**Low floor track for a collaborative arm (seventh axis)**

**Who and why**
- Our dealers sell collaborative arms for machine tending, palletising and packing. One arm often has to serve two or three stations.
- They need a powered linear track that carries the arm between stations, bolts to a flat bench or frame, and goes in with hand tools.
- Volume: 300 a year.

**Performance**
- Working stroke 1,200 mm, speed 1 m/s, acceleration 3 m/s².
- Carries 60 kg: arm, tool and workpiece.
- In an emergency stop the arm pushes with 1,000 N, in any horizontal direction, 700 mm above its foot.
- The arm's foot returns to within 0.1 mm when approached from either side.
- A runaway at full speed, load and thrust must stop at either end without damage.

**Size and mass**
- Arm's foot no more than 110 mm above the bench.
- Overall no more than 2,000 mm long, 300 mm wide and 450 mm high, including its own sensors and leads but not the cabinet's cables.
- No more than 70 kg.

**Must fit**
- Arm foot: round, 190 mm across, four M8 screws and two 8 mm pins on a 170 mm circle. Screws at 45° to the track, pins square across it.
- Arm's cabinet: 230 V single phase, with room for one servo drive of up to 750 W.
- Travelling cables can pull 50 N on each connector. The motor's own leads must not feel it.

**Environment and care**
- Dry indoor use with dust and chips; no wash-down.
- Greased by hand with nothing taken off.
- Electrical safety to EN 60204-1. The arm's emergency stop must also stop the track.

**Cost**
- Factory cost below €3,500, without the cabinet.

---

**What the arm does to the track**

The moving mass is 60 kg of load, about 20 kg of carriage and drive, and about 15 kg for the motor's rotor as felt at the carriage: 95 kg. At 3 m/s² that needs 95 × 3 = 285 N.

The emergency stop is harder. The arm's 1,000 N acts about 0.75 m above the rails' balls, which makes 750 N m. If the carriage is braking at the same moment, the drive must hold 1,000 + 285 = 1,285 N.

**Moving it at 1 m/s without play**

A ball screw needs about 1,500 mm of free length. With a 22 mm root its limit against whirling is 15.1 × 10⁷ × 22 / 1,500² = 1,480 rpm, and a 25 mm lead needs 2,400 rpm. A 50 mm lead turns slowly enough, but driven directly by a 750 W motor with a 7.2 N m peak it pushes with only 2π × 7.2 / 0.05 = 905 N, short of the 1,285 N.

A toothed belt is cheaper. Take 1 MN of stiffness per unit strain for a 25 mm steel-cord belt, with two runs of 1.7 m at the far end: 1.2 kN/mm. Reversing 60 N of drag then moves the carriage 0.1 mm, which is the whole allowance.

A rack and pinion has neither limit. I choose a helical module 2 pair with 30 teeth, which travels 200 mm a turn. 1 m/s is then 300 rpm, or 3,000 rpm at the motor through a 10:1 planetary gearbox.

**Why the motor stands up**

Gearbox and motor together are 337 mm long. Laid across the track they break the 300 mm width. Laid along it they need a right-angle gearbox, which adds cost and play. Upright, the motor's top is at 417 mm, under the 450 allowed.

The price is paid by the arm. The motor stands 172 mm along the track from the arm's axis and rises 322 mm above its foot, so it blocks part of the arm's reach toward that end.

**Thrust from motor to rack**

- **Motor.** 750 W at 3,000 rpm is 2.39 N m. Through 10:1 at 95% on a 31.8 mm radius it gives 710 N, and 2,130 N at three times the torque. A 400 W motor would peak at about 1,140 N, short of the 1,285 N.
- **Gearbox.** The peak is 2,130 × 0.0318 = 68 N m, against a rating of 80.
- **Output bearings.** The teeth push with about 2,280 N, 40 mm below the lower 6007 bearing; the upper one is 22 mm higher. That alone puts 2,280 × 62/22 = 6.4 kN on the lower bearing. The helix's 755 N of axial push, 31.8 mm off the axis, brings it to as much as 6.9 kN, against about 10 kN static. The gearbox's maker must confirm this overhang.
- **Rack.** It is 1,400 mm long and screwed down with twelve M6. At 9 kN each and a friction of 0.1 they grip with 10.8 kN, against 2,130 N of thrust. One 6 mm dowel in a cross slot of the base backs them.

**Setting the last hundredths**

The gearbox's 3 arcmin is 0.028 mm at the rack. That leaves about 0.07 mm for the teeth, too little for a fixed centre distance. The gearbox therefore stands on a 10 mm steel plate that two opposed screws shift by 1 mm either way. Two pins in slots keep it square and take the thrust, and four screws lock it. Set to 0.04 mm at the tightest place, the total there is 0.068 mm. A 5 arcmin gearbox costs less but brings it to 0.086 mm. The 0.014 mm then left is less than the 0.015 that a pinion takes if it runs out by 0.02 mm.

**A carriage 95 mm high**

Two size 25 low rails stand 126 mm apart, with four blocks 108 mm apart along them, centred under the arm. Along the track 750 N m puts 750 / (2 × 0.108) = 3.5 kN on a block, and sideways 3.0 kN. The worst diagonal push puts √(3.5² + 3.0²) = 4.6 kN on one block.

The carriage plate is 32 mm of 6061. The drive plate sits in a pocket in its underside, so the gearbox adds nothing to the height of the arm's foot. The near rail and its blocks lie against machined shoulders. The far rail has 0.5 mm of freedom, to be set parallel.

**A base that two people can lift**

The base is a 6063 extrusion, 200 × 36 mm, with about 3,970 mm² of section: 18.9 kg. The same section in steel would weigh 55 kg. Milling it from solid plate would start from 34 kg and turn about a third into chips, which the cost aim rules out at 300 a year.

The die makes the slots and voids. It leaves 2 mm of stock on the underside, rail seats and rack seat, which are then milled true. Steel nut strips in two slots take the rail screws.

**Keeping chips out**

A flat steel band would take little length, but the gearbox stands in its path. I use two bought pleated covers of 36 folds. Each closes to about 76 mm with its frames and is given 78. The length adds up as two 18 mm end plates, two closed covers, a 346 mm carriage and 1,262 mm between hard stops: 1,800 mm.

**Stopping a runaway**

Beyond the stroke the limit switch trips after 3 mm, the shock absorber is met after 6, and its nose stops the carriage after 31. The energy is ½ × 95 × 1² = 48 J plus 2,130 N × 25 mm = 53 J. That makes 101 J of the absorber's 147, at about 5 kN. The carriage then slows at (5,000 - 2,130) / 95 = 30 m/s². A 60 kg load centred 700 mm above the foot pushes with 1,800 N and puts 1,800 × 0.75 / 0.216 = 6.3 kN on a block, so the blocks are ordered with a static rating of at least 20 kN. The rotor's inertia adds 15 × 30 = 450 N at the pinion. That makes 82 N m on the gearbox, just over its rating. It is therefore ordered with an emergency-stop rating of 100 N m, a fifth more, which its maker must also confirm, together with 6.9 × 2,580 / 2,130 = 8.4 kN on the lower output bearing.

At the drive end the carriage plate is open for the gearbox, so the end wall must span the gap. Held 88 mm out on each side, it bends with 2,500 × 78 = 195,000 N mm at its shallowest place, 10 mm off the centre. A plain 12 mm wall would see 195,000 / 876 = 223 MPa, close to its yield before any twist is added. A lower edge 28 mm thick brings that to 195,000 / 2,000 = 98 MPa.

**Made or bought**

Rails, rack, pinion, gearbox, braked motor, absorbers, sensors and covers are catalogue or made-to-measure goods; 300 a year doesn't pay for our own. The carriage plate, end walls, end plates and motor adapter are milled 6061; the drive plate is laser-cut steel, bored afterwards. Brackets, flag and cover frames are laser cut, most with one bend, so they need no tools of their own.

**Cables and earth**

The motor's leads end in two plugs screwed to a bracket on the motor adapter, which is meant to take the cable pull. Three sensors plug into one distributor; the two longer leads lie in a slot in the base. Base and carriage each have an M5 earth screw. There is no cable carrier: the installer must add a chain or festoon before the track runs.

**Assembly and service**

Nut strips go in first, then the master rail, the second rail set from it, and the rack. The carriage is built on the bench and lowered along the slant of the teeth. The mesh is set, then the adapter and motor go on. Covers slide over the rail ends before the end plates close them in. The fourteen M8 screws to the bench lie under the covers, so the fitter frees each cover's outer frame, two M4 screws, and slides it back to reach them. The carriage must move once, with 24 V on its brake, to free those beneath it. Five grease nipples are reached from above, outside the arm's foot.

**Check against the brief**

- Stroke 1,200 mm, speed 1 m/s, acceleration 3 m/s²: met; 710 N rated against 285 N plus drag.
- 60 kg load: met; even held 1 m out, its 589 N m adds 4.6 × 589 / 750 = 3.6 kN to a block rated for 20.
- Fitting with hand tools: met, apart from the brake's 24 V. May the fitter take that from the arm's cabinet?
- Emergency push: met for the guides, open for the brake. The worst push puts 4.6 kN on a block rated for 20. Along the track with power off, the motor's brake must hold 1,285 × 0.0318 / 10 = 4.1 N m. A 2.4 N m brake holds about 750 N and lets the carriage slip. The one chosen has 4.5 N m and holds 4.5 × 10 / 0.0318 = 1,415 N; it costs more, and the motor is drawn 10 mm longer for it. That torque is for standstill: the maker must give its torque and energy for a stop from 1 m/s, or the drive must brake first.
- 0.1 mm from either side: 0.068 calculated at the tightest place of the mesh, more elsewhere; to be tested over the whole stroke. Only 0.032 mm is left, and a pinion that runs out by 0.02 mm takes 0.015 of it. The rest lets the distance from rack to pinion vary by 0.022 mm; the tolerances of rack, rail and shoulders must be set to that.
- Runaway: met for energy, 101 of 147 J; whether arm, guides and gearbox stand the 3 g undamaged is to be tested. The arm's maker must first accept the 1,800 N, or the absorbers need a longer stroke. A limit trip at full speed also ends in the absorber.
- Foot height: met, 95 mm of 110.
- Overall size: met, 1,806 × about 267 × 417 mm, within 2,000 × 300 × 450. The motor's maker must confirm its length with the stronger brake; no more than another 33 mm fits.
- Mass: estimated at 55 to 62 kg of the 70 allowed; to be weighed.
- Arm foot, 230 V and 750 W: met; four M8 at 45° and two 8 mm pins square across, on 170 mm, and a 230 V motor of 750 W.
- 50 N cable pull: met by calculation for a downward pull, about 110 MPa in the bracket with both plugs pulled, against 140 for its DC01 steel. Missed for an outward pull at the plugs' lower ends: 100 × 50 = 5,000 N mm at the bracket's screws makes 200 MPa. Its sheet must go from 2 to 3 mm, which brings that to 90; sideways pulls to be tested.
- Dust and chips: to be tested. The covers are not watertight.
- Greasing with nothing removed: met; the pinion must carry grease to the last 60 mm of rack, which the nipple doesn't reach.
- EN 60204-1 and the arm's emergency stop: earth points and brake provided; both to be tested with the cabinet.
- Factory cost: not costed; to be done with the stronger brake and the 3 arcmin gearbox. The extruded base, bought drive and laser-cut brackets serve it.

design.py (build123d, millimetres) builds the pieces and their assembly, and ends with product, the parts list, where each made piece names the folder of its shop programs. Its other words: bodies: what moves as one, the first standing still; joins: how the copies of a body hold; joints: a tree, each at 0 in the pose drawn; stops: copies that meet at the end of a range; couples: gears, screws, belts and cables; followers: pushed along until they touch; cables: drawn only; order: each copy with the way it comes from, and how far; show: about six seconds of the product at work; stands: false if it is held, hung or bolted down; mounted: what a wall, door or bench holds; slings: cloth or cord fast to two bodies; carries: the load of its use; yearly: how many are made in a year; spec: the ratings, loads, sizes and flows of such a product; drives: what moves each axis; tools: tool points with their payload; unit: two parts of one bought reducer or screw. Part 1 of 2:

FILE: design.py
"""Rack-driven floor track, the seventh axis of a collaborative arm: 1200 stroke, 60 kg, 1 m/s."""

import math
from functools import cache

from build123d import *


# Track. Heights are above the base's underside.
LENGTH, WIDTH, HEIGHT = 1800, 200, 95
END_T = 18
BASE_L, BASE_H = LENGTH - 2 * END_T, 36
SIDE_SLOT_Z, FOOT_CHAMFER = 15, 4
LEAD_IN = 0.5
PIN_GRIP = 0.02  # the seats of m6 dowels are reamed so much under size

# Base section and its holes
SEAT_Z, FLOOR_Z = 32, 12
SEAT_STOCK = 2  # on the underside, the seats and their shoulders: more than the profile's bow
CHANNEL_Y, RELIEF_Y, RELIEF_Z = (-20, 49), 51, 30  # the relief is milled for the pinion's tips
RIB_Y, RIB_Z = -49, 35
SIDE_SLOT, RAIL_SLOT = (6, 3, 10, 4.5), (8, 4, 14.6, 8.6)  # mouth, lip, room's width and depth
WIRE_SLOT, WIRE_Z = (3.6, 1.5, 10.5, 3.6), 27.5  # in the far side, for the sensors' leads
VOIDS = [(-77, -54, 4, 15), (54, 77, 4, 15), (-50, -38, 4, 27)]  # y from and to, z from and to
FIX_X, FIX_PITCH, FIX_COUNT, FIX_Y, FIX_SINK = 81, 275, 7, 85, 10
END_SCREWS = [(y, z) for y in (-FIX_Y, FIX_Y) for z in (10, 26)]
END_SINK, END_THREAD = 7, 16

# Size 25 low profile guides: rail 23 x 18, block 48 wide and 33 high
RAIL_W, RAIL_H, RAIL_WAIST, RAIL_Y = 23, 18, 17, 63
RAIL_PITCH, RAIL_HOLES, RAIL_END, RAIL_SINK = 60, 30, 11, 9  # the rails run up to the end plates, and carry the shut bellows
RAIL_L = (RAIL_HOLES - 1) * RAIL_PITCH + 2 * RAIL_END
RAIL_X = (LENGTH - RAIL_L) / 2
FOLLOWER_GAP = 0.5  # the second rail and its blocks are free to be clocked parallel
BLOCK_W, BLOCK_H, BLOCK_LIFT, BLOCK_BODY, BLOCK_CAP, BLOCK_HOLES, BLOCK_PLAY = 48, 33, 7, 59, 12, 35, 0.02
BALL_RETURNS, RETURN_D = [(y, z) for y in (-18, 18) for z in (11, 19)], 4.4
PORT_X, PORT_D, PORT_BOSS, PORT_GAP = 5, 3, 10, 0.2  # each block takes its grease from above, through its outer cap
PORT_RING, RING_SEAT_D, RING_SEAT_DEPTH = (4, 1.5), 7.2, 1  # an O-ring, squeezed by a fifth
STRIP_W, STRIP_T = 14, 8

# Helical rack and pinion, module 2, 200 mm a turn
MODULE, TEETH, FEED, PRESSURE = 2, 30, 200, 20
TOOTH_PLAY = 0.16  # with the mesh plate in its middle place; it is set to 0.04 at the tightest place of the travel
PITCH_R = FEED / (2 * math.pi)
HELIX = math.degrees(math.acos(MODULE * TEETH / (2 * PITCH_R)))
RACK_L, RACK_SIDE, RACK_X, RACK_HOLE_Y, RACK_SINK = 1400, 24, 110, 8, 7
RACK_PITCH, RACK_HOLES = 125, 12
RACK_SCREWS = [RACK_L / 2 + RACK_PITCH * (k - (RACK_HOLES - 1) / 2) for k in range(RACK_HOLES)]
RACK_THREAD, RACK_DOWEL_L = 15, 32
RACK_SLOT_W, RACK_SLOT_TRAVEL, RACK_SLOT_DEPTH = 6.02, 1, 10  # one dowel in a cross slot takes the thrust, lets the rack go to its shoulder, and lifts out with it
PINION_W, PINION_HUB_D, PINION_HUB_R, PINION_L, PINION_Z = 26, 40, 1, 37, SEAT_Z - 1
SHAFT_D, KEY_W, KEYWAY_TOP = 22, 6, 13.8  # DIN 6885 key 6 x 6
WASHER_D, WASHER_T = 26, 6  # its M8 screw is set in thread locker at 12 N m

# Carriage. Lengths run from its front face.
CARRIAGE_X, CARRIAGE_L, APRON_T = 1124, 346, 12
PLATE_Z, PAD_Z = 63, SEAT_Z + BLOCK_H
SKIRT_T, SKIRT_H, SKIRT_Y = 10, 25, 89
BLOCK_X = (184, 292)
ARM_X, ARM_CIRCLE, ARM_THREAD, ARM_PIN_DEPTH = 238, 170, 18, 12  # 190 arm foot: 4 M8 and two 8 mm pins on a 170 circle
RISER_HOLES = [(ARM_X + x, y) for x in (-77, 0, 77) for y in (-67, 67)]
SPARE_HOLES = [(158, -12), (158, 12)]  # two M5 behind the gearbox
DRIVE_X, DRIVE_Y, WINDOW_GAP = 66, 16, 2
PUSH_X = 24
CHAIN_HOLES = [(70, 87), (110, 87)]  # on the far side, for the driver of an optional cable chain
BLOCK_SINK, SMALL_SINK, RISER_THREAD, SMALL_THREAD = 13, 5, 12, 12
SKIRT_L, SKIRT_SCREWS = CARRIAGE_L - 2 * APRON_T - 1, (-120, 0, 120)
NIPPLE_H, NIPPLE_L, NIPPLE_THREAD, DRIP_Y, DRIP_D = 3, 6.5, 9, -16, 4  # the rack is greased down a passage in the drive apron as the carriage creeps
MESH_Z, MESH_T, MESH_L, MESH_W, MESH_TRAVEL = 70, 10, 128, 173, 1
MESH_X, POCKET_W, POCKET_R = APRON_T + 1, 176, 9
MESH_SCREWS = [(x, y) for x in (44, 132) for y in (-78, 78)]
MESH_SINK = 7
MESH_PINS, PIN_SLOT_W, PIN_SLOT_DEPTH = [(128, -45), (128, 45)], 8.05, 6.5  # pins in slots take the thrust and keep the mesh plate square
BLOCK_SCREWS = [(x + i * BLOCK_HOLES / 2, y + j * BLOCK_HOLES / 2) for x in BLOCK_X for y in (-RAIL_Y, RAIL_Y) for i in (-1, 1) for j in (-1, 1)]
RACK_Y = DRIVE_Y - PITCH_R - (RACK_SIDE - MODULE)

# Aprons: the carriage's end walls, which bear on the plate's ends and meet the shock absorbers with a tongue
APRON_SCREWS, APRON_SINK, APRON_THREAD = [(-78, 86), (78, 86)], 7, 13
TONGUE_Y, TONGUE_Z = (-10, 36), 34
APRON_WINDOW_Y, APRON_WINDOW_Z, APRON_R = 76, 57, 5.5
BEAM_T, BEAM_W, BEAM_Z = 28, POCKET_W - 1, MESH_Z - 1  # the drive apron bridges the mesh plate's pocket

# Planetary gearbox 10:1: output pilot 80, bolt circle 100, shaft 22 x 36. Heights are above its foot.
GEARBOX_Z = MESH_Z + MESH_T
GEARBOX_W, GEARBOX_CORNER, GEARBOX_FOOT, GEARBOX_H = 100, 20, 10, 73
GEARBOX_PILOT, GEARBOX_CIRCLE = 80, 100
INPUT_FLANGE, NECK_D = 12, 78
INPUT_SCREWS = [(x, y) for x in (-42, 42) for y in (-20, 20)]
ADAPTER_Z, ADAPTER_H, ADAPTER_CORNER = 117, 25, 4
ADAPTER_BORE, ADAPTER_RECESS, ADAPTER_CIRCLE, ADAPTER_SEAT, ADAPTER_THREAD, SPIGOT_H = 58, 6.5, 68, 8, 15, 3
ACCESS_D, COLLAR_Z, COLLAR_SCREW_Y = 10, 129, -17
STAGE_MODULE, SUN, PLANET, RING, STAGE_SHIFT, STAGE_Z, STAGE_W = 0.7, 12, 48, 108, 0.3, 45, 14
ORBIT_R, RATIO = STAGE_MODULE * (SUN + PLANET) / 2, 1 + RING / SUN
B6007, B6205, B6204, B6202 = (35, 62, 14), (25, 52, 15), (20, 47, 14), (15, 35, 11)
OUTPUT_BEARINGS, INPUT_BEARING, LIP_GRIP = (-3, 19), 75, 0.7
OUTPUT_SEAL = (B6007[0], 47, 4.5)
CLIP_T, CLIP_WIDTH, CLIP_LUG, CLIP_EYE, GROOVE_D, GROOVE_W = 1.5, 3.9, 5.6, 2.5, 33, 1.6  # DIN 471 circlip 35 x 1.5 and its groove
CLIP_Z = OUTPUT_BEARINGS[0] - CLIP_T

# 750 W servo motor: flange 90, pilot 80, bolt circle 100, shaft 19 x 35. Heights are above its flange.
MOTOR_Z = ADAPTER_Z + ADAPTER_H
MOTOR_W, MOTOR_CIRCLE, MOTOR_FLANGE = 90, 100, 8
MOTOR_PILOT, MOTOR_SHAFT_D, MOTOR_SHAFT_L = 80, 19, 35
MOTOR_CAP, MOTOR_L, MOTOR_CORNER, FLUTE_R = 128, 195, 16, 6.5
MOTOR_FRONT, MOTOR_REAR, TIE_SINK = 18, 110, 13
STATOR_D, STATOR_BORE, STATOR_Z, STATOR_L, SLOTS, POLES = 78, 40, 38, 54, 12, 10
FRONT_BEARING, REAR_BEARING = 3, 112
TIE_BOLTS = [(x, y) for x in (-39, 39) for y in (-24, 24)]
BRAKE_D, ARMATURE_Z, BRAKE_LEAF, ENCODER_Z, BOARD_Z = 62, 154, 3, 168, 175
POWER_LEAD, BRAKE_LEAD, ENCODER_LEAD = (-14, 32, 6), (8, 137, 4), (-12, 172, 5)  # x, height and diameter
PLUG_W, PLUG_T, PLUG_L = 20, 16, 28
PLUG_X, PLUG_Y, PLUG_Z = -8, (68, 86), -35  # power and encoder

# Both plugs are screwed into a bracket on the adapter's far face, which takes the pull of the cabinet's cables
EAR_W, EAR_T, EAR_Z, PLUG_CATCH = 38, 2.5, -13, 1
SHELF_W, SHELF_T, SHELF_Y, SHELF_TOP, SHELF_R, SHELF_PLAY = 46, 2, 99, -5, 3, 0.3
SHELF_HOLES, SHELF_THREAD = (-15, 15), 10

# Bellows: 36 pleats, which close to 2 mm each: a 0.5 mm PVC stiffener, welded into every crest, and eight plies of cloth in the corner tucks
PLEATS, CLOTH_T, STIFFENER_T, ROOF_LEG, SIDE_LEG = 36, 0.18, 0.5, 25, 22
CREST_Z, SIDE_Y, HEM_Z = HEIGHT - 1.5, WIDTH / 2 - 1, BASE_H + 2
LONG_L, SHORT_L = CARRIAGE_X - END_T, LENGTH - END_T - CARRIAGE_X - CARRIAGE_L
TUNNEL_Y, TUNNEL_Z, OPENING_Y, RIDE_PLAY = 39.5, 66, 77, 0.5
FRAME_T, FRAME_R, FLANGE_L, REBATE_L, NOTCH_W, NOTCH_Z = 1.5, 1, 11.5, 12, 14, 91  # a frame's flange lies flush on its apron or end plate
FRAME_SCREWS, FRAME_SCREW_X, FRAME_THREAD = (-55, 55), 6.5, 9

# A shock absorber in each end plate stops a runaway: 95 kg (load, carriage and rotor) at 1 m/s and the drive's peak thrust bring 101 J of its 147, at 5 kN.
# Beyond each end of the stroke the limit trips after 3, the absorber is met after 6, and its nose stops the carriage after 31
STROKE, LIMIT_BEYOND, ABSORBER_BEYOND, ABSORBER_STROKE, STOP_FORCE = 1200, 3, 6, 25, 5000
ABSORBER_D, ABSORBER_PITCH, ABSORBER_L, ABSORBER_Z, ABSORBER_NUT = 27, 1.5, 99, 44, (36, 6)
ROD_D, PISTON_D, PISTON_L, ROD_GUIDE = 10, 16, 10, 12
OVERTRAVEL = ABSORBER_BEYOND + ABSORBER_STROKE
CLOSED_L = (LONG_L + SHORT_L - STROKE) / 2 - OVERTRAVEL
TRAVEL = (CLOSED_L - LONG_L, SHORT_L - CLOSED_L)

# Sealed inductive switches on the base's far side, away from the gears
SENSOR_L, SENSOR_H, SENSOR_T, SENSOR_NOSE, SENSOR_SINK, SENSOR_GAP, HOME_INSIDE = 28, 16, 10, 6, 1.5, 2, 100
SENSOR_Z = BASE_H - SENSOR_H / 2
SENSOR_HOLES = [(-7, SENSOR_Z), (-18, SENSOR_Z)]
BRACKET_L, BRACKET_H, BRACKET_T, BRACKET_R = 40, 27, 4, 2
BRACKET_AT, BRACKET_HOLES = (-8, 20.5), [(-20, SIDE_SLOT_Z), (4, SIDE_SLOT_Z)]
FLAG_L, FLAG_T, FLAG_FOOT, FLAG_TOP, FLAG_HOLES = 40, 1.5, 16, 84, [(-12, 76), (12, 76)]
FLAG_Z = BASE_H + SENSOR_GAP
LOW_LIMIT_X = CARRIAGE_X + ARM_X - FLAG_L / 2 + TRAVEL[0] + OVERTRAVEL - LIMIT_BEYOND
HIGH_LIMIT_X = CARRIAGE_X + ARM_X + FLAG_L / 2 + TRAVEL[1] - OVERTRAVEL + LIMIT_BEYOND
SENSOR_X = (LOW_LIMIT_X, LOW_LIMIT_X + HOME_INSIDE, HIGH_LIMIT_X)
BOX_X, BOX_L, BOX_W, BOX_T, BOX_SINK = 1688, 96, 20, 16, 6  # the distributor that their plugs go into
BOX_PORTS, BOX_SOCKET, BOX_HOLES, SENSOR_PLUG_L, LOOP_R = (-6, 10, 26), -25, (-42, 42), 30, 13

# Earth screws on the far side, each on a serrated washer and in a thread left bare
EARTH_AT, EARTH_THREAD, BASE_EARTH_X, BASE_EARTH_THREAD = (150, 82), 17, 1750, 10
EARTH_WASHER_T, LUG_T, LUG_L = 1, 0.8, 16

# Metric screws: pitch, clearance hole, counterbore, ISO 4762 head and key
PITCH = {3: 0.5, 4: 0.7, 5: 0.8, 6: 1, 8: 1.25}
CORE = {3: 2.5, 4: 3.3, 5: 4.2, 6: 5, 8: 6.8}
CLEAR = {3: 3.4, 4: 4.5, 5: 5.5, 6: 6.6, 8: 9}
SINK = {3: 6.5, 4: 8, 5: 10, 6: 11, 8: 15}
HEAD = {3: 5.5, 4: 7, 5: 8.5, 6: 10, 8: 13}
KEY = {3: 2.5, 4: 3, 5: 4, 6: 5, 8: 6}

ON_FLOOR = (Align.CENTER, Align.CENTER, Align.MIN)


def tapped(size, depth):
    """Blind threads at the current locations, drilled three pitches deeper."""
    Hole(size / 2, depth)
    Hole(CORE[size] / 2, depth + 3 * PITCH[size])


def counterbored(size, sink, depth):
    """Clearance holes with room for a cap screw's head, at the current locations."""
    Hole(SINK[size] / 2, sink)
    Hole(CLEAR[size] / 2, depth)


def disc(d, z0, z1, mode=Mode.ADD):
    with Locations((0, 0, z0)):
        Cylinder(d / 2, z1 - z0, align=ON_FLOOR, mode=mode)


def bore(d, z0, z1):
    disc(d, z0, z1, Mode.SUBTRACT)


def slab(x0, x1, y0, y1, z0, z1, mode=Mode.ADD):
    with Locations(((x0 + x1) / 2, (y0 + y1) / 2, (z0 + z1) / 2)):
        Box(abs(x1 - x0), abs(y1 - y0), abs(z1 - z0), mode=mode)


def circle_of(d, count=4, start=45):
    return [(d / 2 * math.cos(a), d / 2 * math.sin(a)) for a in (math.radians(start + 360 * k / count) for k in range(count))]


def at_height(points, z):
    return Locations(*[(x, y, z) for x, y in points])


def rims(part, d, *heights):
    """The round edges of that diameter at those heights."""
    return [e for e in part.edges().filter_by(GeomType.CIRCLE) if abs(e.radius - d / 2) < 1e-3 and any(abs(e.arc_center.Z - z) < 1e-3 for z in heights)]


def mirrored(half):
    """A symmetric outline from its right half, which runs upward."""
    return [*half, *[(-x, y) for x, y in reversed(half)]]


# ---------------------------------------------------------------- base

SHOULDER_Y = (-RAIL_Y - RAIL_W / 2, RAIL_Y + RAIL_W / 2 + FOLLOWER_GAP)
FIX_HOLES = [(FIX_X + k * FIX_PITCH, y) for y in (-FIX_Y, FIX_Y) for k in range(FIX_COUNT)]
RACK_SCREW_AT = [(RACK_X + x, RACK_Y + RACK_HOLE_Y) for x in RACK_SCREWS]
RACK_DOWEL_AT = (RACK_X + RACK_L / 2, RACK_Y + RACK_HOLE_Y)
SIDE_SLOT_FLOOR = SIDE_SLOT[1] + SIDE_SLOT[3]
RAIL_HOLE_X = [RAIL_END + k * RAIL_PITCH for k in range(RAIL_HOLES)]


def t_slot(mouth, lip, room, depth):
    """A slot that opens toward +y at the origin."""
    return mirrored([(room / 2, -lip - depth), (room / 2, -lip), (mouth / 2, -lip), (mouth / 2, SEAT_STOCK + 1)])


@cache
def base_section():
    """The profile as extruded, with stock on the underside, the rail seats, the rack step and their shoulders."""
    w, top, foot = WIDTH / 2, SEAT_Z + SEAT_STOCK, WIDTH / 2 - FOOT_CHAMFER - SEAT_STOCK
    near, far, rib = SHOULDER_Y[0] + SEAT_STOCK, SHOULDER_Y[1] - SEAT_STOCK, RACK_Y + SEAT_STOCK
    with BuildSketch() as section:
        Polygon((-foot, -SEAT_STOCK), (foot, -SEAT_STOCK), (w, FOOT_CHAMFER), (w, BASE_H), (far, BASE_H), (far, top),
                (CHANNEL_Y[1], top), (CHANNEL_Y[1], FLOOR_Z), (CHANNEL_Y[0], FLOOR_Z), (CHANNEL_Y[0], top), (rib, top), (rib, RIB_Z),
                (RIB_Y, RIB_Z), (RIB_Y, top), (near, top), (near, BASE_H), (-w, BASE_H), (-w, FOOT_CHAMFER), align=None)
        with Locations((-RAIL_Y, SEAT_Z), (RAIL_Y, SEAT_Z)):
            Polygon(*t_slot(*RAIL_SLOT), align=None, mode=Mode.SUBTRACT)
        with Locations(Location((w, SIDE_SLOT_Z), -90), Location((-w, SIDE_SLOT_Z), 90)):
            Polygon(*t_slot(*SIDE_SLOT), align=None, mode=Mode.SUBTRACT)
        with Locations(Location((w, WIRE_Z), -90)):
            Polygon(*t_slot(*WIRE_SLOT), align=None, mode=Mode.SUBTRACT)
        fillet(section.vertices(), 0.4)
        for y0, y1, z0, z1 in VOIDS:
            with Locations(((y0 + y1) / 2, (z0 + z1) / 2)):
                RectangleRounded(y1 - y0, z1 - z0, 2, mode=Mode.SUBTRACT)
    return section.sketch


SEATS = [(SHOULDER_Y[0], RIB_Y - 1), (RACK_Y, CHANNEL_Y[0] + 1), (CHANNEL_Y[1] - 1, SHOULDER_Y[1])]


def make_base():
    with BuildPart() as base:
        extrude(Plane.YZ.offset(END_T) * base_section(), BASE_L)
        slab(0, LENGTH, -WIDTH / 2, WIDTH / 2, -SEAT_STOCK - 1, 0, Mode.SUBTRACT)
        for y0, y1 in SEATS:
            slab(0, LENGTH, y0, y1, SEAT_Z, BASE_H + 1, Mode.SUBTRACT)
        slab(0, LENGTH, 0, RELIEF_Y, RELIEF_Z, BASE_H + 1, Mode.SUBTRACT)
        with at_height(FIX_HOLES, BASE_H):
            counterbored(8, FIX_SINK, BASE_H)
        with at_height(RACK_SCREW_AT, SEAT_Z):
            tapped(6, RACK_THREAD)
        with BuildSketch(Plane.XY.offset(SEAT_Z)), Locations(RACK_DOWEL_AT):
            SlotCenterToCenter(2 * RACK_SLOT_TRAVEL, RACK_SLOT_W, rotation=90)
        extrude(amount=-RACK_SLOT_DEPTH, mode=Mode.SUBTRACT)
        with Locations(far_side(BASE_EARTH_X) * Pos(0, SIDE_SLOT_Z, -SIDE_SLOT_FLOOR)):
            bore(5, -BASE_EARTH_THREAD, 0)
            bore(CORE[5], -BASE_EARTH_THREAD - 3 * PITCH[5], 0)
        with Locations(facing(END_T, -1), facing(LENGTH - END_T, 1)), Locations(*END_SCREWS):
            tapped(6, END_THREAD)
    return base.part


def facing(x, way):
    """A plane across the track at x: its y is up and its z points along way."""
    return Plane((x, 0, 0), x_dir=(0, way, 0), z_dir=(way, 0, 0)).location


def far_side(x):
    """The track's far side at x: its y is up and its z points outward."""
    return Plane((x, WIDTH / 2, 0), x_dir=(-1, 0, 0), z_dir=(0, 1, 0)).location


FLANGE_Z = HEIGHT - FRAME_T


def from_above(across, along):
    """Places on the face that a frame's flange lies on, for a piece that is drawn across the track."""
    return Locations(*[Pos(x, FLANGE_Z, along) * Rot(-90, 0, 0) for x in across])


def frame_seat(part):
    """Room for a bellows frame's bend, and the threads for its screws."""
    chamfer([e for e in part.edges().filter_by(Axis.X) if math.dist((e.center().Y, e.center().Z), (FLANGE_Z, 0)) < 1e-3], FRAME_R)
    with from_above(FRAME_SCREWS, FRAME_SCREW_X):
        tapped(4, FRAME_THREAD)


END_OUTLINE = mirrored([(WIDTH / 2 - FOOT_CHAMFER, 0), (WIDTH / 2, FOOT_CHAMFER), (WIDTH / 2, HEIGHT)])


def make_end_plate():
    with BuildPart() as plate:
        with BuildSketch():
            Polygon(*END_OUTLINE, align=None)
        extrude(amount=END_T)
        slab(-WIDTH, WIDTH, FLANGE_Z, HEIGHT, 0, REBATE_L, Mode.SUBTRACT)
        frame_seat(plate)
        with at_height(END_SCREWS, END_T):
            counterbored(6, END_SINK, END_T)
        with at_height([(0, ABSORBER_Z)], END_T):
            Hole(ABSORBER_D / 2, END_T)
    return plate.part


def make_nut_strip():
    with BuildPart() as strip:
        slab(0, RAIL_L, -STRIP_W / 2, STRIP_W / 2, -STRIP_T, 0)
        with Locations(*[(x, 0) for x in RAIL_HOLE_X]):
            Hole(3, STRIP_T)
    return strip.part


def make_absorber():
    """Its nose is the hard stop; the oil, the jets and the return spring are left out"""
    with BuildPart() as body:
        disc(ABSORBER_D, -ABSORBER_L, 0)
        chamfer(rims(body, ABSORBER_D, -ABSORBER_L, 0), 1)
        bore(ROD_D + 0.05, -ROD_GUIDE, 0)
        bore(PISTON_D + 0.05, -ROD_GUIDE - PISTON_L - ABSORBER_STROKE, -ROD_GUIDE)
        slab(-1.25, 1.25, -ABSORBER_D, ABSORBER_D, -ABSORBER_L, 2 - ABSORBER_L, Mode.SUBTRACT)
    return body.part


def make_absorber_rod():
    with BuildPart() as rod:
        disc(ROD_D, -ROD_GUIDE, ABSORBER_STROKE)
        chamfer(rims(rod, ROD_D, ABSORBER_STROKE), LEAD_IN)
        disc(PISTON_D, -ROD_GUIDE - PISTON_L, -ROD_GUIDE)
    return rod.part


# ---------------------------------------------------------------- guides

def rail_outline(play=0):
    w, waist = RAIL_W / 2 + play, RAIL_WAIST / 2 + play
    return mirrored([(w - 0.6, 0), (w, 0.6), (w, 2.5), (waist, 5.5), (waist, 10 - play), (w, 13 - play), (w, 15.5 + play), (w - 2.5, RAIL_H + play)])


def make_rail():
    with BuildPart() as rail:
        with BuildSketch(Plane.YZ):
            Polygon(*rail_outline(), align=None)
        extrude(amount=RAIL_L)
        chamfer([edge for end in rail.faces().filter_by(Axis.X) for edge in end.edges()], LEAD_IN)
        with at_height([(x, 0) for x in RAIL_HOLE_X], RAIL_H):
            CounterBoreHole(3.5, SINK[6] / 2, RAIL_SINK, RAIL_H)
    return rail.part


def make_rail_cap():
    with BuildPart() as cap:
        disc(SINK[6], -2.5, 0)
    return cap.part


def make_guide_block():
    """Its four rows of balls run preloaded on the rail, and are drawn as a close sliding fit"""
    with BuildPart() as block:
        with BuildSketch(Plane.YZ):
            Polygon(*mirrored([(BLOCK_W / 2, BLOCK_LIFT), (BLOCK_W / 2, BLOCK_H - LEAD_IN), (BLOCK_W / 2 - LEAD_IN, BLOCK_H)]), align=None)
            Polygon(*rail_outline(BLOCK_PLAY), align=None, mode=Mode.SUBTRACT)
            with Locations((0, BLOCK_H)):
                Rectangle(16, 1, mode=Mode.SUBTRACT)
            with Locations(*BALL_RETURNS):
                Circle(RETURN_D / 2, mode=Mode.SUBTRACT)
        extrude(amount=BLOCK_BODY / 2, both=True)
        with Locations((0, 0, BLOCK_H)), GridLocations(BLOCK_HOLES, BLOCK_HOLES, 2, 2):
            Hole(3, 10)
    return block.part


def make_block_cap(port=False):
    """Ball return cap with its wiper."""
    with BuildPart() as cap:
        slab(0, BLOCK_CAP - 2, -BLOCK_W / 2 + 0.5, BLOCK_W / 2 - 0.5, BLOCK_LIFT, BLOCK_H - 3)
        slab(0, BLOCK_CAP, -BLOCK_W / 2 + 2, BLOCK_W / 2 - 2, BLOCK_LIFT, BLOCK_H - 4)
        with BuildSketch(Plane.YZ):
            Polygon(*rail_outline(0.1), align=None)
        extrude(amount=BLOCK_CAP, mode=Mode.SUBTRACT)
        with Locations(facing(0, 1)), Locations(*BALL_RETURNS):
            disc(RETURN_D, -6, 0)
        if port:
            top = BLOCK_H - PORT_GAP
            slab(0, PORT_BOSS, -PORT_BOSS / 2, PORT_BOSS / 2, BLOCK_H - 3, top)
            with Locations((PORT_X, 0, top)):
                CounterBoreHole(PORT_D / 2, RING_SEAT_D / 2, RING_SEAT_DEPTH, top - RAIL_H)
    return cap.part


def make_port_cap():
    return make_block_cap(port=True)


def make_o_ring(d, cord):
    with BuildPart() as ring:
        Torus((d + cord) / 2, cord / 2)
    return ring.part


def make_grease_nipple():
    """Funnel type, for a pointed nozzle from above."""
    with BuildPart() as nipple:
        with BuildSketch():
            RegularPolygon(3.5, 6, major_radius=False)
        extrude(amount=NIPPLE_H)
        disc(6, -NIPPLE_L, 0)
        with Locations((0, 0, NIPPLE_H)):
            CounterSinkHole(1, 2.8, NIPPLE_H + NIPPLE_L, 120)
    return nipple.part


# ---------------------------------------------------------------- rack and pinion

def gear_outline(teeth, pitch_r, root_r, tip_r, thickness, pressure=PRESSURE, start=0):
    """Involute teeth, thickness wide on the pitch circle; the first is centred on the angle start."""
    base_r = pitch_r * math.cos(math.radians(pressure))
    roll = lambda r: math.tan(a := math.acos(min(base_r / r, 1))) - a
    half = lambda r: thickness / (2 * pitch_r) + roll(pitch_r) - roll(r)
    spot = lambda r, a: (r * math.cos(a), r * math.sin(a))
    foot = max(base_r, root_r)
    radii = [foot + (tip_r - foot) * (k / 5) ** 1.5 for k in range(6)]
    step, edges = 2 * math.pi / teeth, []
    for k in range(teeth):
        a = math.radians(start) + k * step
        for side in (-1, 1):
            edges.append(Edge.make_spline([Vector(spot(r, a + side * half(r))) for r in radii]))
            if foot > root_r:
                edges.append(Edge.make_line(spot(root_r, a + side * half(foot)), spot(foot, a + side * half(foot))))
        edges.append(Edge.make_three_point_arc(*[spot(tip_r, a + side * half(tip_r)) for side in (-1, 0, 1)]))
        edges.append(Edge.make_three_point_arc(spot(root_r, a + half(foot)), spot(root_r, a + step / 2), spot(root_r, a + step - half(foot))))
    return Face(Wire(edges))


def make_pinion():
    """The rack's catalogue mate."""
    slant = math.radians(HELIX)
    twist = math.degrees(PINION_W * math.tan(slant) / PITCH_R)
    pressure = math.degrees(math.atan(math.tan(math.radians(PRESSURE)) / math.cos(slant)))
    outline = gear_outline(TEETH, PITCH_R, PITCH_R - 1.25 * MODULE, PITCH_R + MODULE, FEED / TEETH / 2 - TOOTH_PLAY, pressure, -twist / 2)
    with BuildPart() as pinion:
        add(Solid.extrude_linear_with_rotation(outline, (0, 0, 0), (0, 0, PINION_W), twist))  # right hand
        disc(PINION_HUB_D, PINION_W, PINION_L)
        fillet(rims(pinion, PINION_HUB_D, PINION_W), PINION_HUB_R)
        bore(SHAFT_D, 0, PINION_L)
        chamfer(rims(pinion, SHAFT_D, 0, PINION_L) + rims(pinion, PINION_HUB_D, PINION_L), LEAD_IN)
        slab(0, KEYWAY_TOP, -KEY_W / 2, KEY_W / 2, 0, PINION_L, Mode.SUBTRACT)
    return pinion.part


def make_pinion_washer():
    with BuildPart() as washer:
        disc(WASHER_D, 0, WASHER_T)
        bore(CLEAR[8], 0, WASHER_T)
    return washer.part


def make_rack():
    """Left hand; each end lies in a gap between two teeth."""
    step, lean = FEED / TEETH, math.tan(math.radians(HELIX))
    flank = math.tan(math.radians(PRESSURE)) / math.cos(math.radians(HELIX))
    root, tip = step / 4 - 1.25 * MODULE * flank, step / 4 + MODULE * flank
    root_y, shift = RACK_SIDE - 2.25 * MODULE, -lean * RACK_SIDE / 2
    teeth = [(shift + k * step + x, y) for k in range(-1, round(RACK_L / step) + 2) for x, y in ((-tip, RACK_SIDE), (-root, root_y), (root, root_y), (tip, RACK_SIDE))]
    with BuildPart() as rack:
        with BuildSketch():
            Polygon((teeth[0][0], 0), (teeth[-1][0], 0), *reversed(teeth), align=None)
        extrude(amount=RACK_SIDE * math.hypot(1, lean), dir=Vector(lean, 0, 1).normalized())
        slab(0, RACK_L, -1, RACK_SIDE + 1, -1, RACK_SIDE + 1, Mode.INTERSECT)
        with at_height([(x, RACK_HOLE_Y) for x in RACK_SCREWS], RACK_SIDE):
            CounterBoreHole(3.5, SINK[6] / 2, RACK_SINK, RACK_SIDE)
        with at_height([(RACK_L / 2, RACK_HOLE_Y)], RACK_SIDE):
            Hole((6 - PIN_GRIP) / 2, RACK_SIDE)
    return rack.part


# ---------------------------------------------------------------- carriage

PADS = [(-RAIL_Y - BLOCK_W / 2, -RAIL_Y + BLOCK_W / 2 + FOLLOWER_GAP), (RAIL_Y - BLOCK_W / 2 - FOLLOWER_GAP, RAIL_Y + BLOCK_W / 2 + FOLLOWER_GAP)]
POCKET_END, WINDOW_W = MESH_X + MESH_L + 1, GEARBOX_W + 2 * WINDOW_GAP
ARM_HOLES = [(ARM_X + x, y) for x, y in circle_of(ARM_CIRCLE)]
ARM_PINS = [(ARM_X, -ARM_CIRCLE / 2), (ARM_X, ARM_CIRCLE / 2)]
SKIRT_SCREW_AT = [(CARRIAGE_L / 2 + x, side * (SKIRT_Y + SKIRT_T / 2)) for side in (-1, 1) for x in SKIRT_SCREWS]
FLAG_SCREW_AT = [(ARM_X + x, z) for x, z in FLAG_HOLES]
GREASE_AT = [(x + way * (BLOCK_BODY / 2 + PORT_X), y) for x, way in zip(BLOCK_X, (-1, 1)) for y in (-RAIL_Y, RAIL_Y)]
PUSH_Z = MESH_Z + MESH_T / 2


def beside(x, y, z):
    """A place on the carriage's side, with its z pointing outward."""
    return Pos(x, y, z) * Rot(-90 if y > 0 else 90, 0, 0)


def make_carriage_plate():
    with BuildPart() as plate:
        slab(APRON_T, CARRIAGE_L - APRON_T, -WIDTH / 2, WIDTH / 2, PLATE_Z, HEIGHT)
        for y0, y1 in PADS:
            slab(0, CARRIAGE_L, y0, y1, PLATE_Z, PAD_Z, Mode.SUBTRACT)
        with BuildSketch(Plane.XY.offset(PLATE_Z)):
            RectangleRounded(2 * POCKET_END, POCKET_W, POCKET_R)
        extrude(amount=GEARBOX_Z - PLATE_Z, mode=Mode.SUBTRACT)
        with BuildSketch(Plane.XY.offset(GEARBOX_Z)), Locations((0, DRIVE_Y)):
            RectangleRounded(2 * DRIVE_X + WINDOW_W, WINDOW_W, POCKET_R)
        extrude(amount=HEIGHT - GEARBOX_Z, mode=Mode.SUBTRACT)
        for width, depth in ((SINK[6], MESH_SINK), (CLEAR[6], HEIGHT - GEARBOX_Z)):
            with BuildSketch(Plane.XY.offset(HEIGHT)), Locations(*MESH_SCREWS):
                SlotCenterToCenter(2 * MESH_TRAVEL, width, rotation=90)
            extrude(amount=-depth, mode=Mode.SUBTRACT)
        with BuildSketch(Plane.XY.offset(GEARBOX_Z)), Locations(*MESH_PINS):
            SlotCenterToCenter(2 * MESH_TRAVEL, PIN_SLOT_W, rotation=90)
        extrude(amount=PIN_SLOT_DEPTH, mode=Mode.SUBTRACT)
        with at_height(BLOCK_SCREWS, HEIGHT):
            counterbored(6, BLOCK_SINK, HEIGHT - PAD_Z)
        with at_height(ARM_HOLES, HEIGHT):
            tapped(8, ARM_THREAD)
        with at_height(ARM_PINS, HEIGHT):
            Hole((8 - PIN_GRIP) / 2, ARM_PIN_DEPTH)
            Hole(3.9, ARM_PIN_DEPTH + 1)
        with at_height(RISER_HOLES, HEIGHT):
            tapped(6, RISER_THREAD)
        with at_height(SPARE_HOLES, HEIGHT):
            tapped(5, SMALL_THREAD)
        with at_height(GREASE_AT, HEIGHT):
            CounterBoreHole(PORT_D / 2, SINK[6] / 2, NIPPLE_H, HEIGHT - PAD_Z)
            tapped(6, NIPPLE_H + NIPPLE_THREAD)
        with at_height(SKIRT_SCREW_AT, PLATE_Z):
            tapped(4, SMALL_THREAD)
        with Locations(facing(APRON_T, -1), facing(CARRIAGE_L - APRON_T, 1)), Locations(*APRON_SCREWS):
            tapped(6, APRON_THREAD)
        with Locations(*[beside(x, WIDTH / 2, z) for x, z in FLAG_SCREW_AT]):
            tapped(4, SMALL_THREAD)
        with Locations(*[beside(PUSH_X, y, PUSH_Z) for y in (-WIDTH / 2, WIDTH / 2)]):
            Hole(3, (WIDTH - POCKET_W) / 2)
        with Locations(beside(EARTH_AT[0], WIDTH / 2, EARTH_AT[1])):
            tapped(5, EARTH_THREAD)
        with Locations(*[beside(x, WIDTH / 2, z) for x, z in CHAIN_HOLES]):
            tapped(6, RISER_THREAD)
    return plate.part


APRON_FOOT = PLATE_Z - SKIRT_H


def apron_outline(way):
    """Corners with their radii: the tongue, and a window each side of it for the rails and the rack. way is 1 at the front and -1 at the rear."""
    w, (near, far) = WIDTH / 2, TONGUE_Y
    corners = [(w, FLANGE_Z, 0), (-w, FLANGE_Z, 0), (-w, APRON_FOOT, 0), (-APRON_WINDOW_Y, APRON_FOOT, 1), (-APRON_WINDOW_Y, APRON_WINDOW_Z, APRON_R),
               (near, APRON_WINDOW_Z, APRON_R), (near, TONGUE_Z, 1), (far, TONGUE_Z, 1), (far, APRON_WINDOW_Z, APRON_R),
               (APRON_WINDOW_Y, APRON_WINDOW_Z, APRON_R), (APRON_WINDOW_Y, APRON_FOOT, 1), (w, APRON_FOOT, 0)]
    return [(way * x, y, r) for x, y, r in corners]


def rounded_outline(corners):
    with BuildSketch() as outline:
        Polygon(*[(x, y) for x, y, _ in corners], align=None)
        for radius in {r for _, _, r in corners if r}:
            fillet([v for v in outline.vertices() if any(r == radius and math.dist((v.X, v.Y), (x, y)) < 1e-3 for x, y, r in corners)], radius)
    return outline.sketch


def make_apron(drive=False):
    outline = rounded_outline(apron_outline(1 if drive else -1))
    with BuildPart() as apron:
        if drive:
            extrude(outline, BEAM_T, dir=(0, 0, 1))
            slab(-BEAM_W / 2, BEAM_W / 2, 0, BEAM_Z, 0, BEAM_T, Mode.INTERSECT)
        extrude(outline, APRON_T, dir=(0, 0, 1))
        frame_seat(apron)
        with Locations(*APRON_SCREWS):
            counterbored(6, APRON_SINK, APRON_T)
        if drive:
            with from_above([DRIP_Y], APRON_T / 2):
                tapped(6, NIPPLE_THREAD)
                Hole(DRIP_D / 2, FLANGE_Z - APRON_WINDOW_Z + 1)
    return apron.part


def make_drive_apron():
    return make_apron(drive=True)


def make_skirt():
    with BuildPart() as skirt:
        slab(-SKIRT_L / 2, SKIRT_L / 2, 0, SKIRT_T, PLATE_Z - SKIRT_H, PLATE_Z)
        with at_height([(x, SKIRT_T / 2) for x in SKIRT_SCREWS], PLATE_Z - SKIRT_H):
            counterbored(4, SMALL_SINK, SKIRT_H)
    return skirt.part


MESH_THREADS = MESH_SCREWS + [(DRIVE_X + x, DRIVE_Y + y) for x, y in circle_of(GEARBOX_CIRCLE)]


def make_mesh_plate():
    with BuildPart() as plate:
        with BuildSketch(), Locations((MESH_X + MESH_L / 2, 0)):
            RectangleRounded(MESH_L, MESH_W, POCKET_R)
        extrude(amount=MESH_T)
        with at_height([(DRIVE_X, DRIVE_Y)], MESH_T):
            Hole(GEARBOX_PILOT / 2, MESH_T)
        chamfer(rims(plate, GEARBOX_PILOT, MESH_T), LEAD_IN)
        with at_height(MESH_THREADS, MESH_T):
            Hole(3, MESH_T)
        with at_height(MESH_PINS, MESH_T):
            Hole((8 - PIN_GRIP) / 2, MESH_T)
    return plate.part


def angle_section(y, z, leg_y, leg_z, t, r):
    """A sheet with one square bend, in the YZ plane: the outer corner, and where each leg ends."""
    inner_y, inner_z = y + math.copysign(t, leg_y - y), z + math.copysign(t, leg_z - z)
    return Plane.YZ * rounded_outline([(y, z, r + t), (leg_y, z, 0), (leg_y, inner_z, 0), (inner_y, inner_z, r), (inner_y, leg_z, 0), (y, leg_z, 0)])


def make_flag():
    section = angle_section(FLAG_Z, 0, FLAG_TOP, FLAG_FOOT, FLAG_T, FLAG_T)
    with BuildPart() as flag:
        extrude(section, FLAG_L / 2, both=True)
        with Locations(*FLAG_HOLES):
            Hole(CLEAR[4] / 2, FLAG_T)
    return flag.part


SHELF_Z = PLUG_Z + EAR_Z
SHELF_WINDOW = (PLUG_W + 2 * (PLUG_CATCH + SHELF_PLAY), PLUG_Y[1] - PLUG_Y[0] + PLUG_T + 2 * SHELF_PLAY)
PLUG_SCREWS = [(x, y) for y in PLUG_Y for x in SHELF_HOLES]
SHELF_SCREWS = [beside(PLUG_X + x, GEARBOX_W / 2, -ADAPTER_H / 2) for x in SHELF_HOLES]


def make_plug_bracket():
    section = angle_section(GEARBOX_W / 2, SHELF_Z - SHELF_T, SHELF_Y, SHELF_TOP, SHELF_T, SHELF_T)
    with BuildPart() as bracket:
        extrude(section, SHELF_W / 2, both=True)
        fillet(bracket.edges().filter_by(Axis.Z).group_by(Axis.Y)[-1] + bracket.edges().filter_by(Axis.Y).group_by(Axis.Z)[-1], SHELF_R)
        with Locations((0, sum(PLUG_Y) / 2, SHELF_Z)):
            Box(*SHELF_WINDOW, 3 * SHELF_T, mode=Mode.SUBTRACT)
        with at_height(PLUG_SCREWS, SHELF_Z):
            Hole(1.5, SHELF_T)
        with Locations(*[Pos(-PLUG_X, 0, 0) * place for place in SHELF_SCREWS]):
            Hole(CLEAR[4] / 2, SHELF_T)
    return bracket.part


# ---------------------------------------------------------------- sensors and earth

def make_sensor_bracket():
    with BuildPart() as bracket:
        with BuildSketch(), Locations(BRACKET_AT):
            RectangleRounded(BRACKET_L, BRACKET_H, BRACKET_R)
        extrude(amount=BRACKET_T)
        with Locations(*BRACKET_HOLES):
            Hole(CLEAR[5] / 2, BRACKET_T)
        with Locations(*SENSOR_HOLES):
            Hole(1.5, BRACKET_T)
    return bracket.part


def make_sensor():
    """It looks upward, at x = 0."""
    with BuildPart() as sensor:
        with BuildSketch(), Locations((SENSOR_NOSE - SENSOR_L / 2, SENSOR_Z)):
            RectangleRounded(SENSOR_L, SENSOR_H, 1)
        extrude(amount=SENSOR_T)
        with at_height(SENSOR_HOLES, SENSOR_T):
            counterbored(3, SENSOR_SINK, SENSOR_T)
    return sensor.part


def make_slot_nut():
    with BuildPart() as nut:
        slab(-4, 4, -4, 4, -2.7, 0)
        bore(5, -2.7, 0)
    return nut.part


def make_distributor():
    """Three M8 sockets for the sensors, and one A-coded M12 connector for the cabinet's cable."""
    with BuildPart() as box:
        with BuildSketch():
            RectangleRounded(BOX_L, BOX_W, 4)
        extrude(amount=BOX_T)
        with at_height([(x, 0) for x in BOX_HOLES], BOX_T):
            counterbored(5, BOX_SINK, BOX_T)
        with at_height([(x, 0) for x in BOX_PORTS], BOX_T):
            Hole(4, 8)
        with Locations((BOX_SOCKET, 0, BOX_T)):
            disc(15, 0, 2)
            disc(12, 2, 12)
            bore(10, 4, 12)
            slab(-0.75, 0.75, 4, 5.5, 4, 11)
            with Locations(*circle_of(5), (0, 0)):
                disc(1, 4, 10)
    return box.part


def make_sensor_plug():
    """Moulded on its lead; only the coupling nut turns."""
    with BuildPart() as plug:
        disc(8, -6, 0)
        disc(10, 0, 8)
        disc(9, 8, 22)
        disc(5, 22, SENSOR_PLUG_L)
        chamfer(rims(plug, 9, 22), 1.5)
    return plug.part


def make_earth_lug():
    with BuildPart() as lug:
        disc(10, 0, LUG_T)
        slab(-2, 2, 0, LUG_L, 0, LUG_T)
        slab(-2, 2, LUG_L - 7, LUG_L, 0, 4)
        bore(5.3, 0, LUG_T)
    return lug.part


# ---------------------------------------------------------------- gearbox

def make_outer_ring(size):
    d, outside, width = size
    with BuildPart() as ring:
        disc(outside, 0, width)
        bore(outside - 0.36 * (outside - d) / 2 - 2, 0, width)
        with Locations((0, 0, width / 2)):
            Torus((d + outside) / 4, 0.15 * (outside - d) + 0.02, mode=Mode.SUBTRACT)
    return ring.part


def make_inner_ring(size):
    """With its balls."""
    d, outside, width = size
    ball = 0.15 * (outside - d)
    with BuildPart() as ring:
        disc(d + 0.36 * (outside - d) / 2 + 2, 0, width)
        with Locations((0, 0, width / 2)), PolarLocations((d + outside) / 4, int((d + outside) / (2 * ball))):
            Sphere(ball)
        bore(d, 0, width)
    return ring.part


def make_lip_seal(d, outside, width):
    with BuildPart() as seal:
        with BuildSketch(Plane.XZ):
            Polygon((d / 2 + 0.3, 0), (outside / 2, 0), (outside / 2, width), (outside / 2 - 1.5, width), (outside / 2 - 1.5, 1.5),
                    (d / 2 + 1.8, 1.5), (d / 2 + 1.5, width - 1), (d / 2 - LIP_GRIP, width - 2), (d / 2 + 0.3, 1.5), align=None)
        revolve()
    return seal.part


def square_outline(width, corner):
    w = width / 2
    return mirrored([(w - corner, -w), (w, corner - w), (w, w - corner), (w - corner, w)])


@cache
def gearbox_outline():
    """Square, with a flute at each corner for the foot screws."""
    with BuildSketch() as outline:
        Polygon(*square_outline(GEARBOX_W, GEARBOX_CORNER - 3), align=None)
        with PolarLocations(GEARBOX_CIRCLE / 2 + 10, 4, 45):
            SlotCenterToCenter(20, 15, mode=Mode.SUBTRACT)
    return outline.sketch


def stage_gear(teeth, shift, addendum, dedendum, play, start=0):
    r, m = STAGE_MODULE * teeth / 2, STAGE_MODULE
    thickness = m * (math.pi / 2 + 2 * shift * math.tan(math.radians(PRESSURE))) - play
    return gear_outline(teeth, r, r + m * (shift - dedendum), r + m * (shift + addendum), thickness, start=start)


def make_gear_housing():
    outline, ring = gearbox_outline(), stage_gear(RING, -STAGE_SHIFT, 1.2, 0.85, -0.05, 180 / RING)
    with BuildPart() as housing:
        extrude(outline, GEARBOX_H)
        with BuildSketch():
            Polygon(*square_outline(GEARBOX_W, 6), align=None)
        extrude(amount=GEARBOX_FOOT)
        disc(GEARBOX_PILOT - 0.02, -MESH_T, 0)
        chamfer(rims(housing, GEARBOX_PILOT - 0.02, -MESH_T), LEAD_IN)
        bore(56, -MESH_T, GEARBOX_H)
        bore(70, -MESH_T, OUTPUT_BEARINGS[0])
        bore(B6007[1], OUTPUT_BEARINGS[0], OUTPUT_BEARINGS[0] + B6007[2])
        bore(B6007[1], OUTPUT_BEARINGS[1], GEARBOX_H)
        bore(66, OUTPUT_BEARINGS[1] + B6007[2], GEARBOX_H)
        bore(NECK_D, STAGE_Z + STAGE_W + 1, GEARBOX_H)
        extrude(Pos(0, 0, STAGE_Z - 2) * ring, STAGE_W + 4, dir=(0, 0, 1), mode=Mode.SUBTRACT)
        with at_height(circle_of(GEARBOX_CIRCLE), 0):
            Hole(CLEAR[6] / 2, GEARBOX_FOOT)
        with at_height(INPUT_SCREWS, GEARBOX_H):
            Hole(2.5, 10)
    return housing.part


def make_seal_ring():
    with BuildPart() as ring:
        disc(70, -MESH_T, OUTPUT_BEARINGS[0])
        bore(OUTPUT_SEAL[1], -MESH_T, OUTPUT_BEARINGS[0])
        bore(56, OUTPUT_BEARINGS[0] - 0.5, OUTPUT_BEARINGS[0])
    return ring.part


SHOULDER_Z = PINION_Z + PINION_L - GEARBOX_Z
SHAFT_END, SHAFT_KEY_L = SHOULDER_Z - 36, 28
PLANET_AT = circle_of(2 * ORBIT_R, 3, 0)


def make_planet_carrier():
    """One piece with the output shaft."""
    with BuildPart() as carrier:
        disc(SHAFT_D - 0.01, SHAFT_END, SHOULDER_Z)
        chamfer(rims(carrier, SHAFT_D - 0.01, SHAFT_END), 1)
        disc(B6007[0], SHOULDER_Z, STAGE_Z - 9)
        bore(B6007[0], CLIP_Z, CLIP_Z + GROOVE_W)
        disc(GROOVE_D, CLIP_Z, CLIP_Z + GROOVE_W)
        disc(41, OUTPUT_BEARINGS[1] + B6007[2], STAGE_Z - 9)
        disc(62, STAGE_Z - 9, STAGE_Z + STAGE_W + 8)
        bore(20, STAGE_Z - 2, STAGE_Z + STAGE_W + 8)
        with Locations(*PLANET_AT):
            bore(36.6, STAGE_Z - 0.1, STAGE_Z + STAGE_W + 0.1)
            bore(10, STAGE_Z - 9, STAGE_Z + STAGE_W + 8)
        bore(8, SHAFT_END, SHAFT_END + 19)
        with BuildSketch(Plane.YZ.offset(SHAFT_D / 2 - 3.5)), Locations((0, (SHAFT_END + SHOULDER_Z) / 2)):
            SlotOverall(SHAFT_KEY_L, KEY_W, rotation=90)
        extrude(amount=KEY_W, mode=Mode.SUBTRACT)
    return carrier.part


def make_output_circlip():
    """Under the lower bearing, it takes the helical pinion's upward thrust; it is picked by thickness to leave the bearings no end play."""
    eyes = circle_of(GROOVE_D + CLIP_LUG, 18, -10)[:2]
    with BuildPart() as clip:
        disc(GROOVE_D + 2 * CLIP_WIDTH, 0, CLIP_T)
        with Locations(*eyes):
            disc(CLIP_LUG, 0, CLIP_T)
            bore(CLIP_EYE, 0, CLIP_T)
        bore(GROOVE_D, 0, CLIP_T)
        slab(0, GROOVE_D, -1, 1, 0, CLIP_T, Mode.SUBTRACT)
    return clip.part


def make_key():
    with BuildPart() as key:
        with BuildSketch(Plane.YZ):
            SlotOverall(SHAFT_KEY_L, KEY_W, rotation=90)
        extrude(amount=KEY_W)
    return key.part


def make_planet():
    outline = stage_gear(PLANET, -STAGE_SHIFT, 1, 1.25, 0.05, 180 / PLANET)
    with BuildPart() as planet:
        extrude(outline, STAGE_W, dir=(0, 0, 1))
        bore(14.04, 0, STAGE_W)
    return planet.part


def make_planet_pin():
    with BuildPart() as pin:
        disc(10, -9, STAGE_W + 8)
    return pin.part


def make_needle_cage():
    with BuildPart() as cage:
        disc(13, 0.5, STAGE_W - 0.5)
        with PolarLocations(5.99, 12):
            disc(2.02, 2, STAGE_W - 2)
        bore(10, 0, STAGE_W)
    return cage.part


def make_input_housing():
    outline = gearbox_outline()
    with BuildPart() as housing:
        extrude(Pos(0, 0, GEARBOX_H) * outline, INPUT_FLANGE)
        disc(NECK_D - 0.02, GEARBOX_H - 4, ADAPTER_Z)
        disc(ADAPTER_BORE - 0.02, ADAPTER_Z, ADAPTER_Z + SPIGOT_H)
        chamfer(rims(housing, ADAPTER_BORE - 0.02, ADAPTER_Z + SPIGOT_H), LEAD_IN)
        bore(46, GEARBOX_H - 4, INPUT_BEARING)
        bore(B6205[1], INPUT_BEARING, ADAPTER_Z + SPIGOT_H)
        with at_height(INPUT_SCREWS, GEARBOX_H):
            Hole(CLEAR[5] / 2, INPUT_FLANGE)
        with at_height(circle_of(ADAPTER_CIRCLE, start=0), ADAPTER_Z):
            Hole(2, 11)
    return housing.part


def make_sun_shaft():
    outline, top = stage_gear(SUN, STAGE_SHIFT, 0.95, 1.25, 0.05), COLLAR_Z + 6
    with BuildPart() as shaft:
        extrude(Pos(0, 0, STAGE_Z - 1) * outline, STAGE_W + 2, dir=(0, 0, 1))
        disc(12, STAGE_Z + STAGE_W + 1, INPUT_BEARING)
        disc(31, INPUT_BEARING - 4, INPUT_BEARING)
        disc(B6205[0], INPUT_BEARING, top)
        bore(MOTOR_SHAFT_D, MOTOR_Z - 41.6, top)
        chamfer(rims(shaft, MOTOR_SHAFT_D, top), LEAD_IN)
        slab(-0.75, 0.75, -20, 20, top - 22, top, Mode.SUBTRACT)
    return shaft.part


COLLAR_SCREW = Pos(-6, COLLAR_SCREW_Y, 0) * Rot(0, -90, 0)


def make_clamp_collar():
    with BuildPart() as collar:
        disc(44, -6, 6)
        bore(B6205[0], -6, 6)
        slab(-1, 1, -25, 0, -6, 6, Mode.SUBTRACT)
        with Locations(COLLAR_SCREW):
            bore(9, 0, 20)
            bore(CLEAR[5], -6, 0)
            bore(5, -25, -6)
    return collar.part


ACCESS = Pos(-GEARBOX_W / 2, COLLAR_SCREW_Y, COLLAR_Z - ADAPTER_Z) * Rot(0, -90, 0)

def make_motor_adapter():
    with BuildPart() as adapter:
        with BuildSketch():
            Polygon(*square_outline(GEARBOX_W, ADAPTER_CORNER), align=None)
        extrude(amount=ADAPTER_H)
        bore(ADAPTER_BORE, 0, ADAPTER_H)
        bore(MOTOR_PILOT, ADAPTER_H - ADAPTER_RECESS, ADAPTER_H)
        chamfer(rims(adapter, MOTOR_PILOT, ADAPTER_H) + rims(adapter, ADAPTER_BORE, 0), LEAD_IN)
        with at_height(circle_of(ADAPTER_CIRCLE, start=0), ADAPTER_H):
            counterbored(4, ADAPTER_H - ADAPTER_SEAT, ADAPTER_H)
        with at_height(circle_of(MOTOR_CIRCLE), ADAPTER_H):
            tapped(6, ADAPTER_THREAD)
        with Locations(ACCESS):
            Hole(ACCESS_D / 2, GEARBOX_W / 2)
        with Locations(*[Pos(0, 0, ADAPTER_H) * place for place in SHELF_SCREWS]):
            tapped(4, SHELF_THREAD)
    return adapter.part


def make_access_plug():
    with BuildPart() as plug:
        disc(ACCESS_D + 0.4, -6, 0)
        disc(ACCESS_D + 2, 0, 1)
        bore(ACCESS_D - 3, -6, -1)
    return plug.part


# ---------------------------------------------------------------- motor

@cache
def motor_outline(grooved=True):
    """Square, with a flute at each corner for the flange screws and two grooves down each side."""
    with BuildSketch() as outline:
        Polygon(*square_outline(MOTOR_W, MOTOR_CORNER), align=None)
        with PolarLocations(MOTOR_CIRCLE / 2 + 1, 4, 45):
            Circle(FLUTE_R, mode=Mode.SUBTRACT)
        if grooved:
            with PolarLocations(MOTOR_W / 2, 4), Locations((0, -17), (0, 17)):
                Rectangle(3, 4, mode=Mode.SUBTRACT)
    return outline.sketch


def lead_outlet(x, z, d):
    """A grommet on the motor's far side, where a lead leaves."""
    with Locations(Pos(x, MOTOR_W / 2, z) * Rot(-90, 0, 0)):
        disc(d + 6, -2, 5)
        bore(d + 0.2, -12, 5)


def make_front_bracket():
    with BuildPart() as bracket:
        disc(STATOR_D, 0, MOTOR_FRONT)
        with BuildSketch():
            RectangleRounded(MOTOR_W, MOTOR_W, 5)
        extrude(amount=MOTOR_FLANGE)
        disc(MOTOR_PILOT - 0.02, -3, 0)
        chamfer(rims(bracket, MOTOR_PILOT - 0.02, -3), LEAD_IN)
        bore(32, -3, FRONT_BEARING)
        bore(B6204[1], FRONT_BEARING, MOTOR_FRONT)
        with at_height(circle_of(MOTOR_CIRCLE), 0):
            Hole(CLEAR[6] / 2, MOTOR_FLANGE)
        with at_height(TIE_BOLTS, MOTOR_FLANGE):
            Hole(1.5, MOTOR_FLANGE - 1)
    return bracket.part


def make_stator_housing():
    outline = motor_outline()
    with BuildPart() as housing:
        extrude(Pos(0, 0, MOTOR_FLANGE) * outline, MOTOR_CAP - MOTOR_FLANGE)
        lead_outlet(*POWER_LEAD)
        bore(STATOR_D, MOTOR_FLANGE, MOTOR_CAP)
        with Locations(*TIE_BOLTS):
            bore(CLEAR[3], MOTOR_FLANGE, MOTOR_CAP)
    return housing.part


def slot_outline():
    return [(23, -2.5), (32, -4.8), (32, 4.8), (23, 2.5)]


def make_stator():
    with BuildPart() as stator:
        with BuildSketch(Plane.XY.offset(STATOR_Z)):
            Circle(STATOR_D / 2)
            Circle(STATOR_BORE / 2, mode=Mode.SUBTRACT)
            with PolarLocations(0, SLOTS):
                Polygon(*slot_outline(), align=None, mode=Mode.SUBTRACT)
            with PolarLocations(STATOR_BORE / 2 + 1.5, SLOTS):
                Rectangle(5, 2, mode=Mode.SUBTRACT)
        extrude(amount=STATOR_L)
    return stator.part


def make_winding():
    with BuildPart() as winding:
        for z in (STATOR_Z - 10, STATOR_Z + STATOR_L):
            disc(66, z, z + 10)
        bore(44, STATOR_Z - 10, STATOR_Z + STATOR_L + 10)
        fillet(rims(winding, 66, STATOR_Z - 10, STATOR_Z + STATOR_L + 10) + rims(winding, 44, STATOR_Z - 10, STATOR_Z + STATOR_L + 10), 4)
        with BuildSketch(Plane.XY.offset(STATOR_Z)), PolarLocations(0, SLOTS):
            Polygon(*slot_outline(), align=None)
        extrude(amount=STATOR_L)
    return winding.part


def make_rotor():
    with BuildPart() as rotor:
        disc(MOTOR_SHAFT_D - 0.01, -MOTOR_SHAFT_L, -3)
        chamfer(rims(rotor, MOTOR_SHAFT_D - 0.01, -MOTOR_SHAFT_L), 1)
        disc(B6204[0], -3, REAR_BEARING - 4)
        disc(25, FRONT_BEARING + B6204[2], STATOR_Z)
        disc(STATOR_BORE - 7, STATOR_Z, STATOR_Z + STATOR_L)
        disc(19, REAR_BEARING - 4, REAR_BEARING)
        disc(B6202[0], REAR_BEARING, ENCODER_Z - 2)
        disc(9, ENCODER_Z - 2, ENCODER_Z + 4)
    return rotor.part


def make_magnets():
    with BuildPart() as magnets:
        disc(STATOR_BORE - 1, STATOR_Z, STATOR_Z + STATOR_L)
        bore(STATOR_BORE - 7, STATOR_Z, STATOR_Z + STATOR_L)
        with PolarLocations(STATOR_BORE / 2, POLES):
            slab(-2.5, 0, -0.6, 0.6, STATOR_Z, STATOR_Z + STATOR_L, Mode.SUBTRACT)
    return magnets.part


def make_rear_bracket():
    with BuildPart() as bracket:
        disc(STATOR_D, MOTOR_REAR, MOTOR_CAP)
        bore(B6202[1], MOTOR_REAR, REAR_BEARING + B6202[2] + 1)
        bore(24, MOTOR_REAR, MOTOR_CAP)
    return bracket.part


def make_ring(d, outside, z0, z1):
    with BuildPart() as ring:
        disc(outside, z0, z1)
        bore(d, z0, z1)
    return ring.part


BRAKE_POSTS = circle_of(BRAKE_D - 7, 3, 30)
BRAKE_TOP = ARMATURE_Z + 3 * BRAKE_LEAF + 0.2


def make_brake_magnet():
    with BuildPart() as magnet:
        disc(BRAKE_D, MOTOR_CAP, ARMATURE_Z)
        bore(48, MOTOR_CAP + 4, ARMATURE_Z)
        disc(30, MOTOR_CAP, ARMATURE_Z)
        bore(18, MOTOR_CAP, ARMATURE_Z)
        with Locations(*BRAKE_POSTS):
            disc(4, ARMATURE_Z, BRAKE_TOP - BRAKE_LEAF)
    return magnet.part
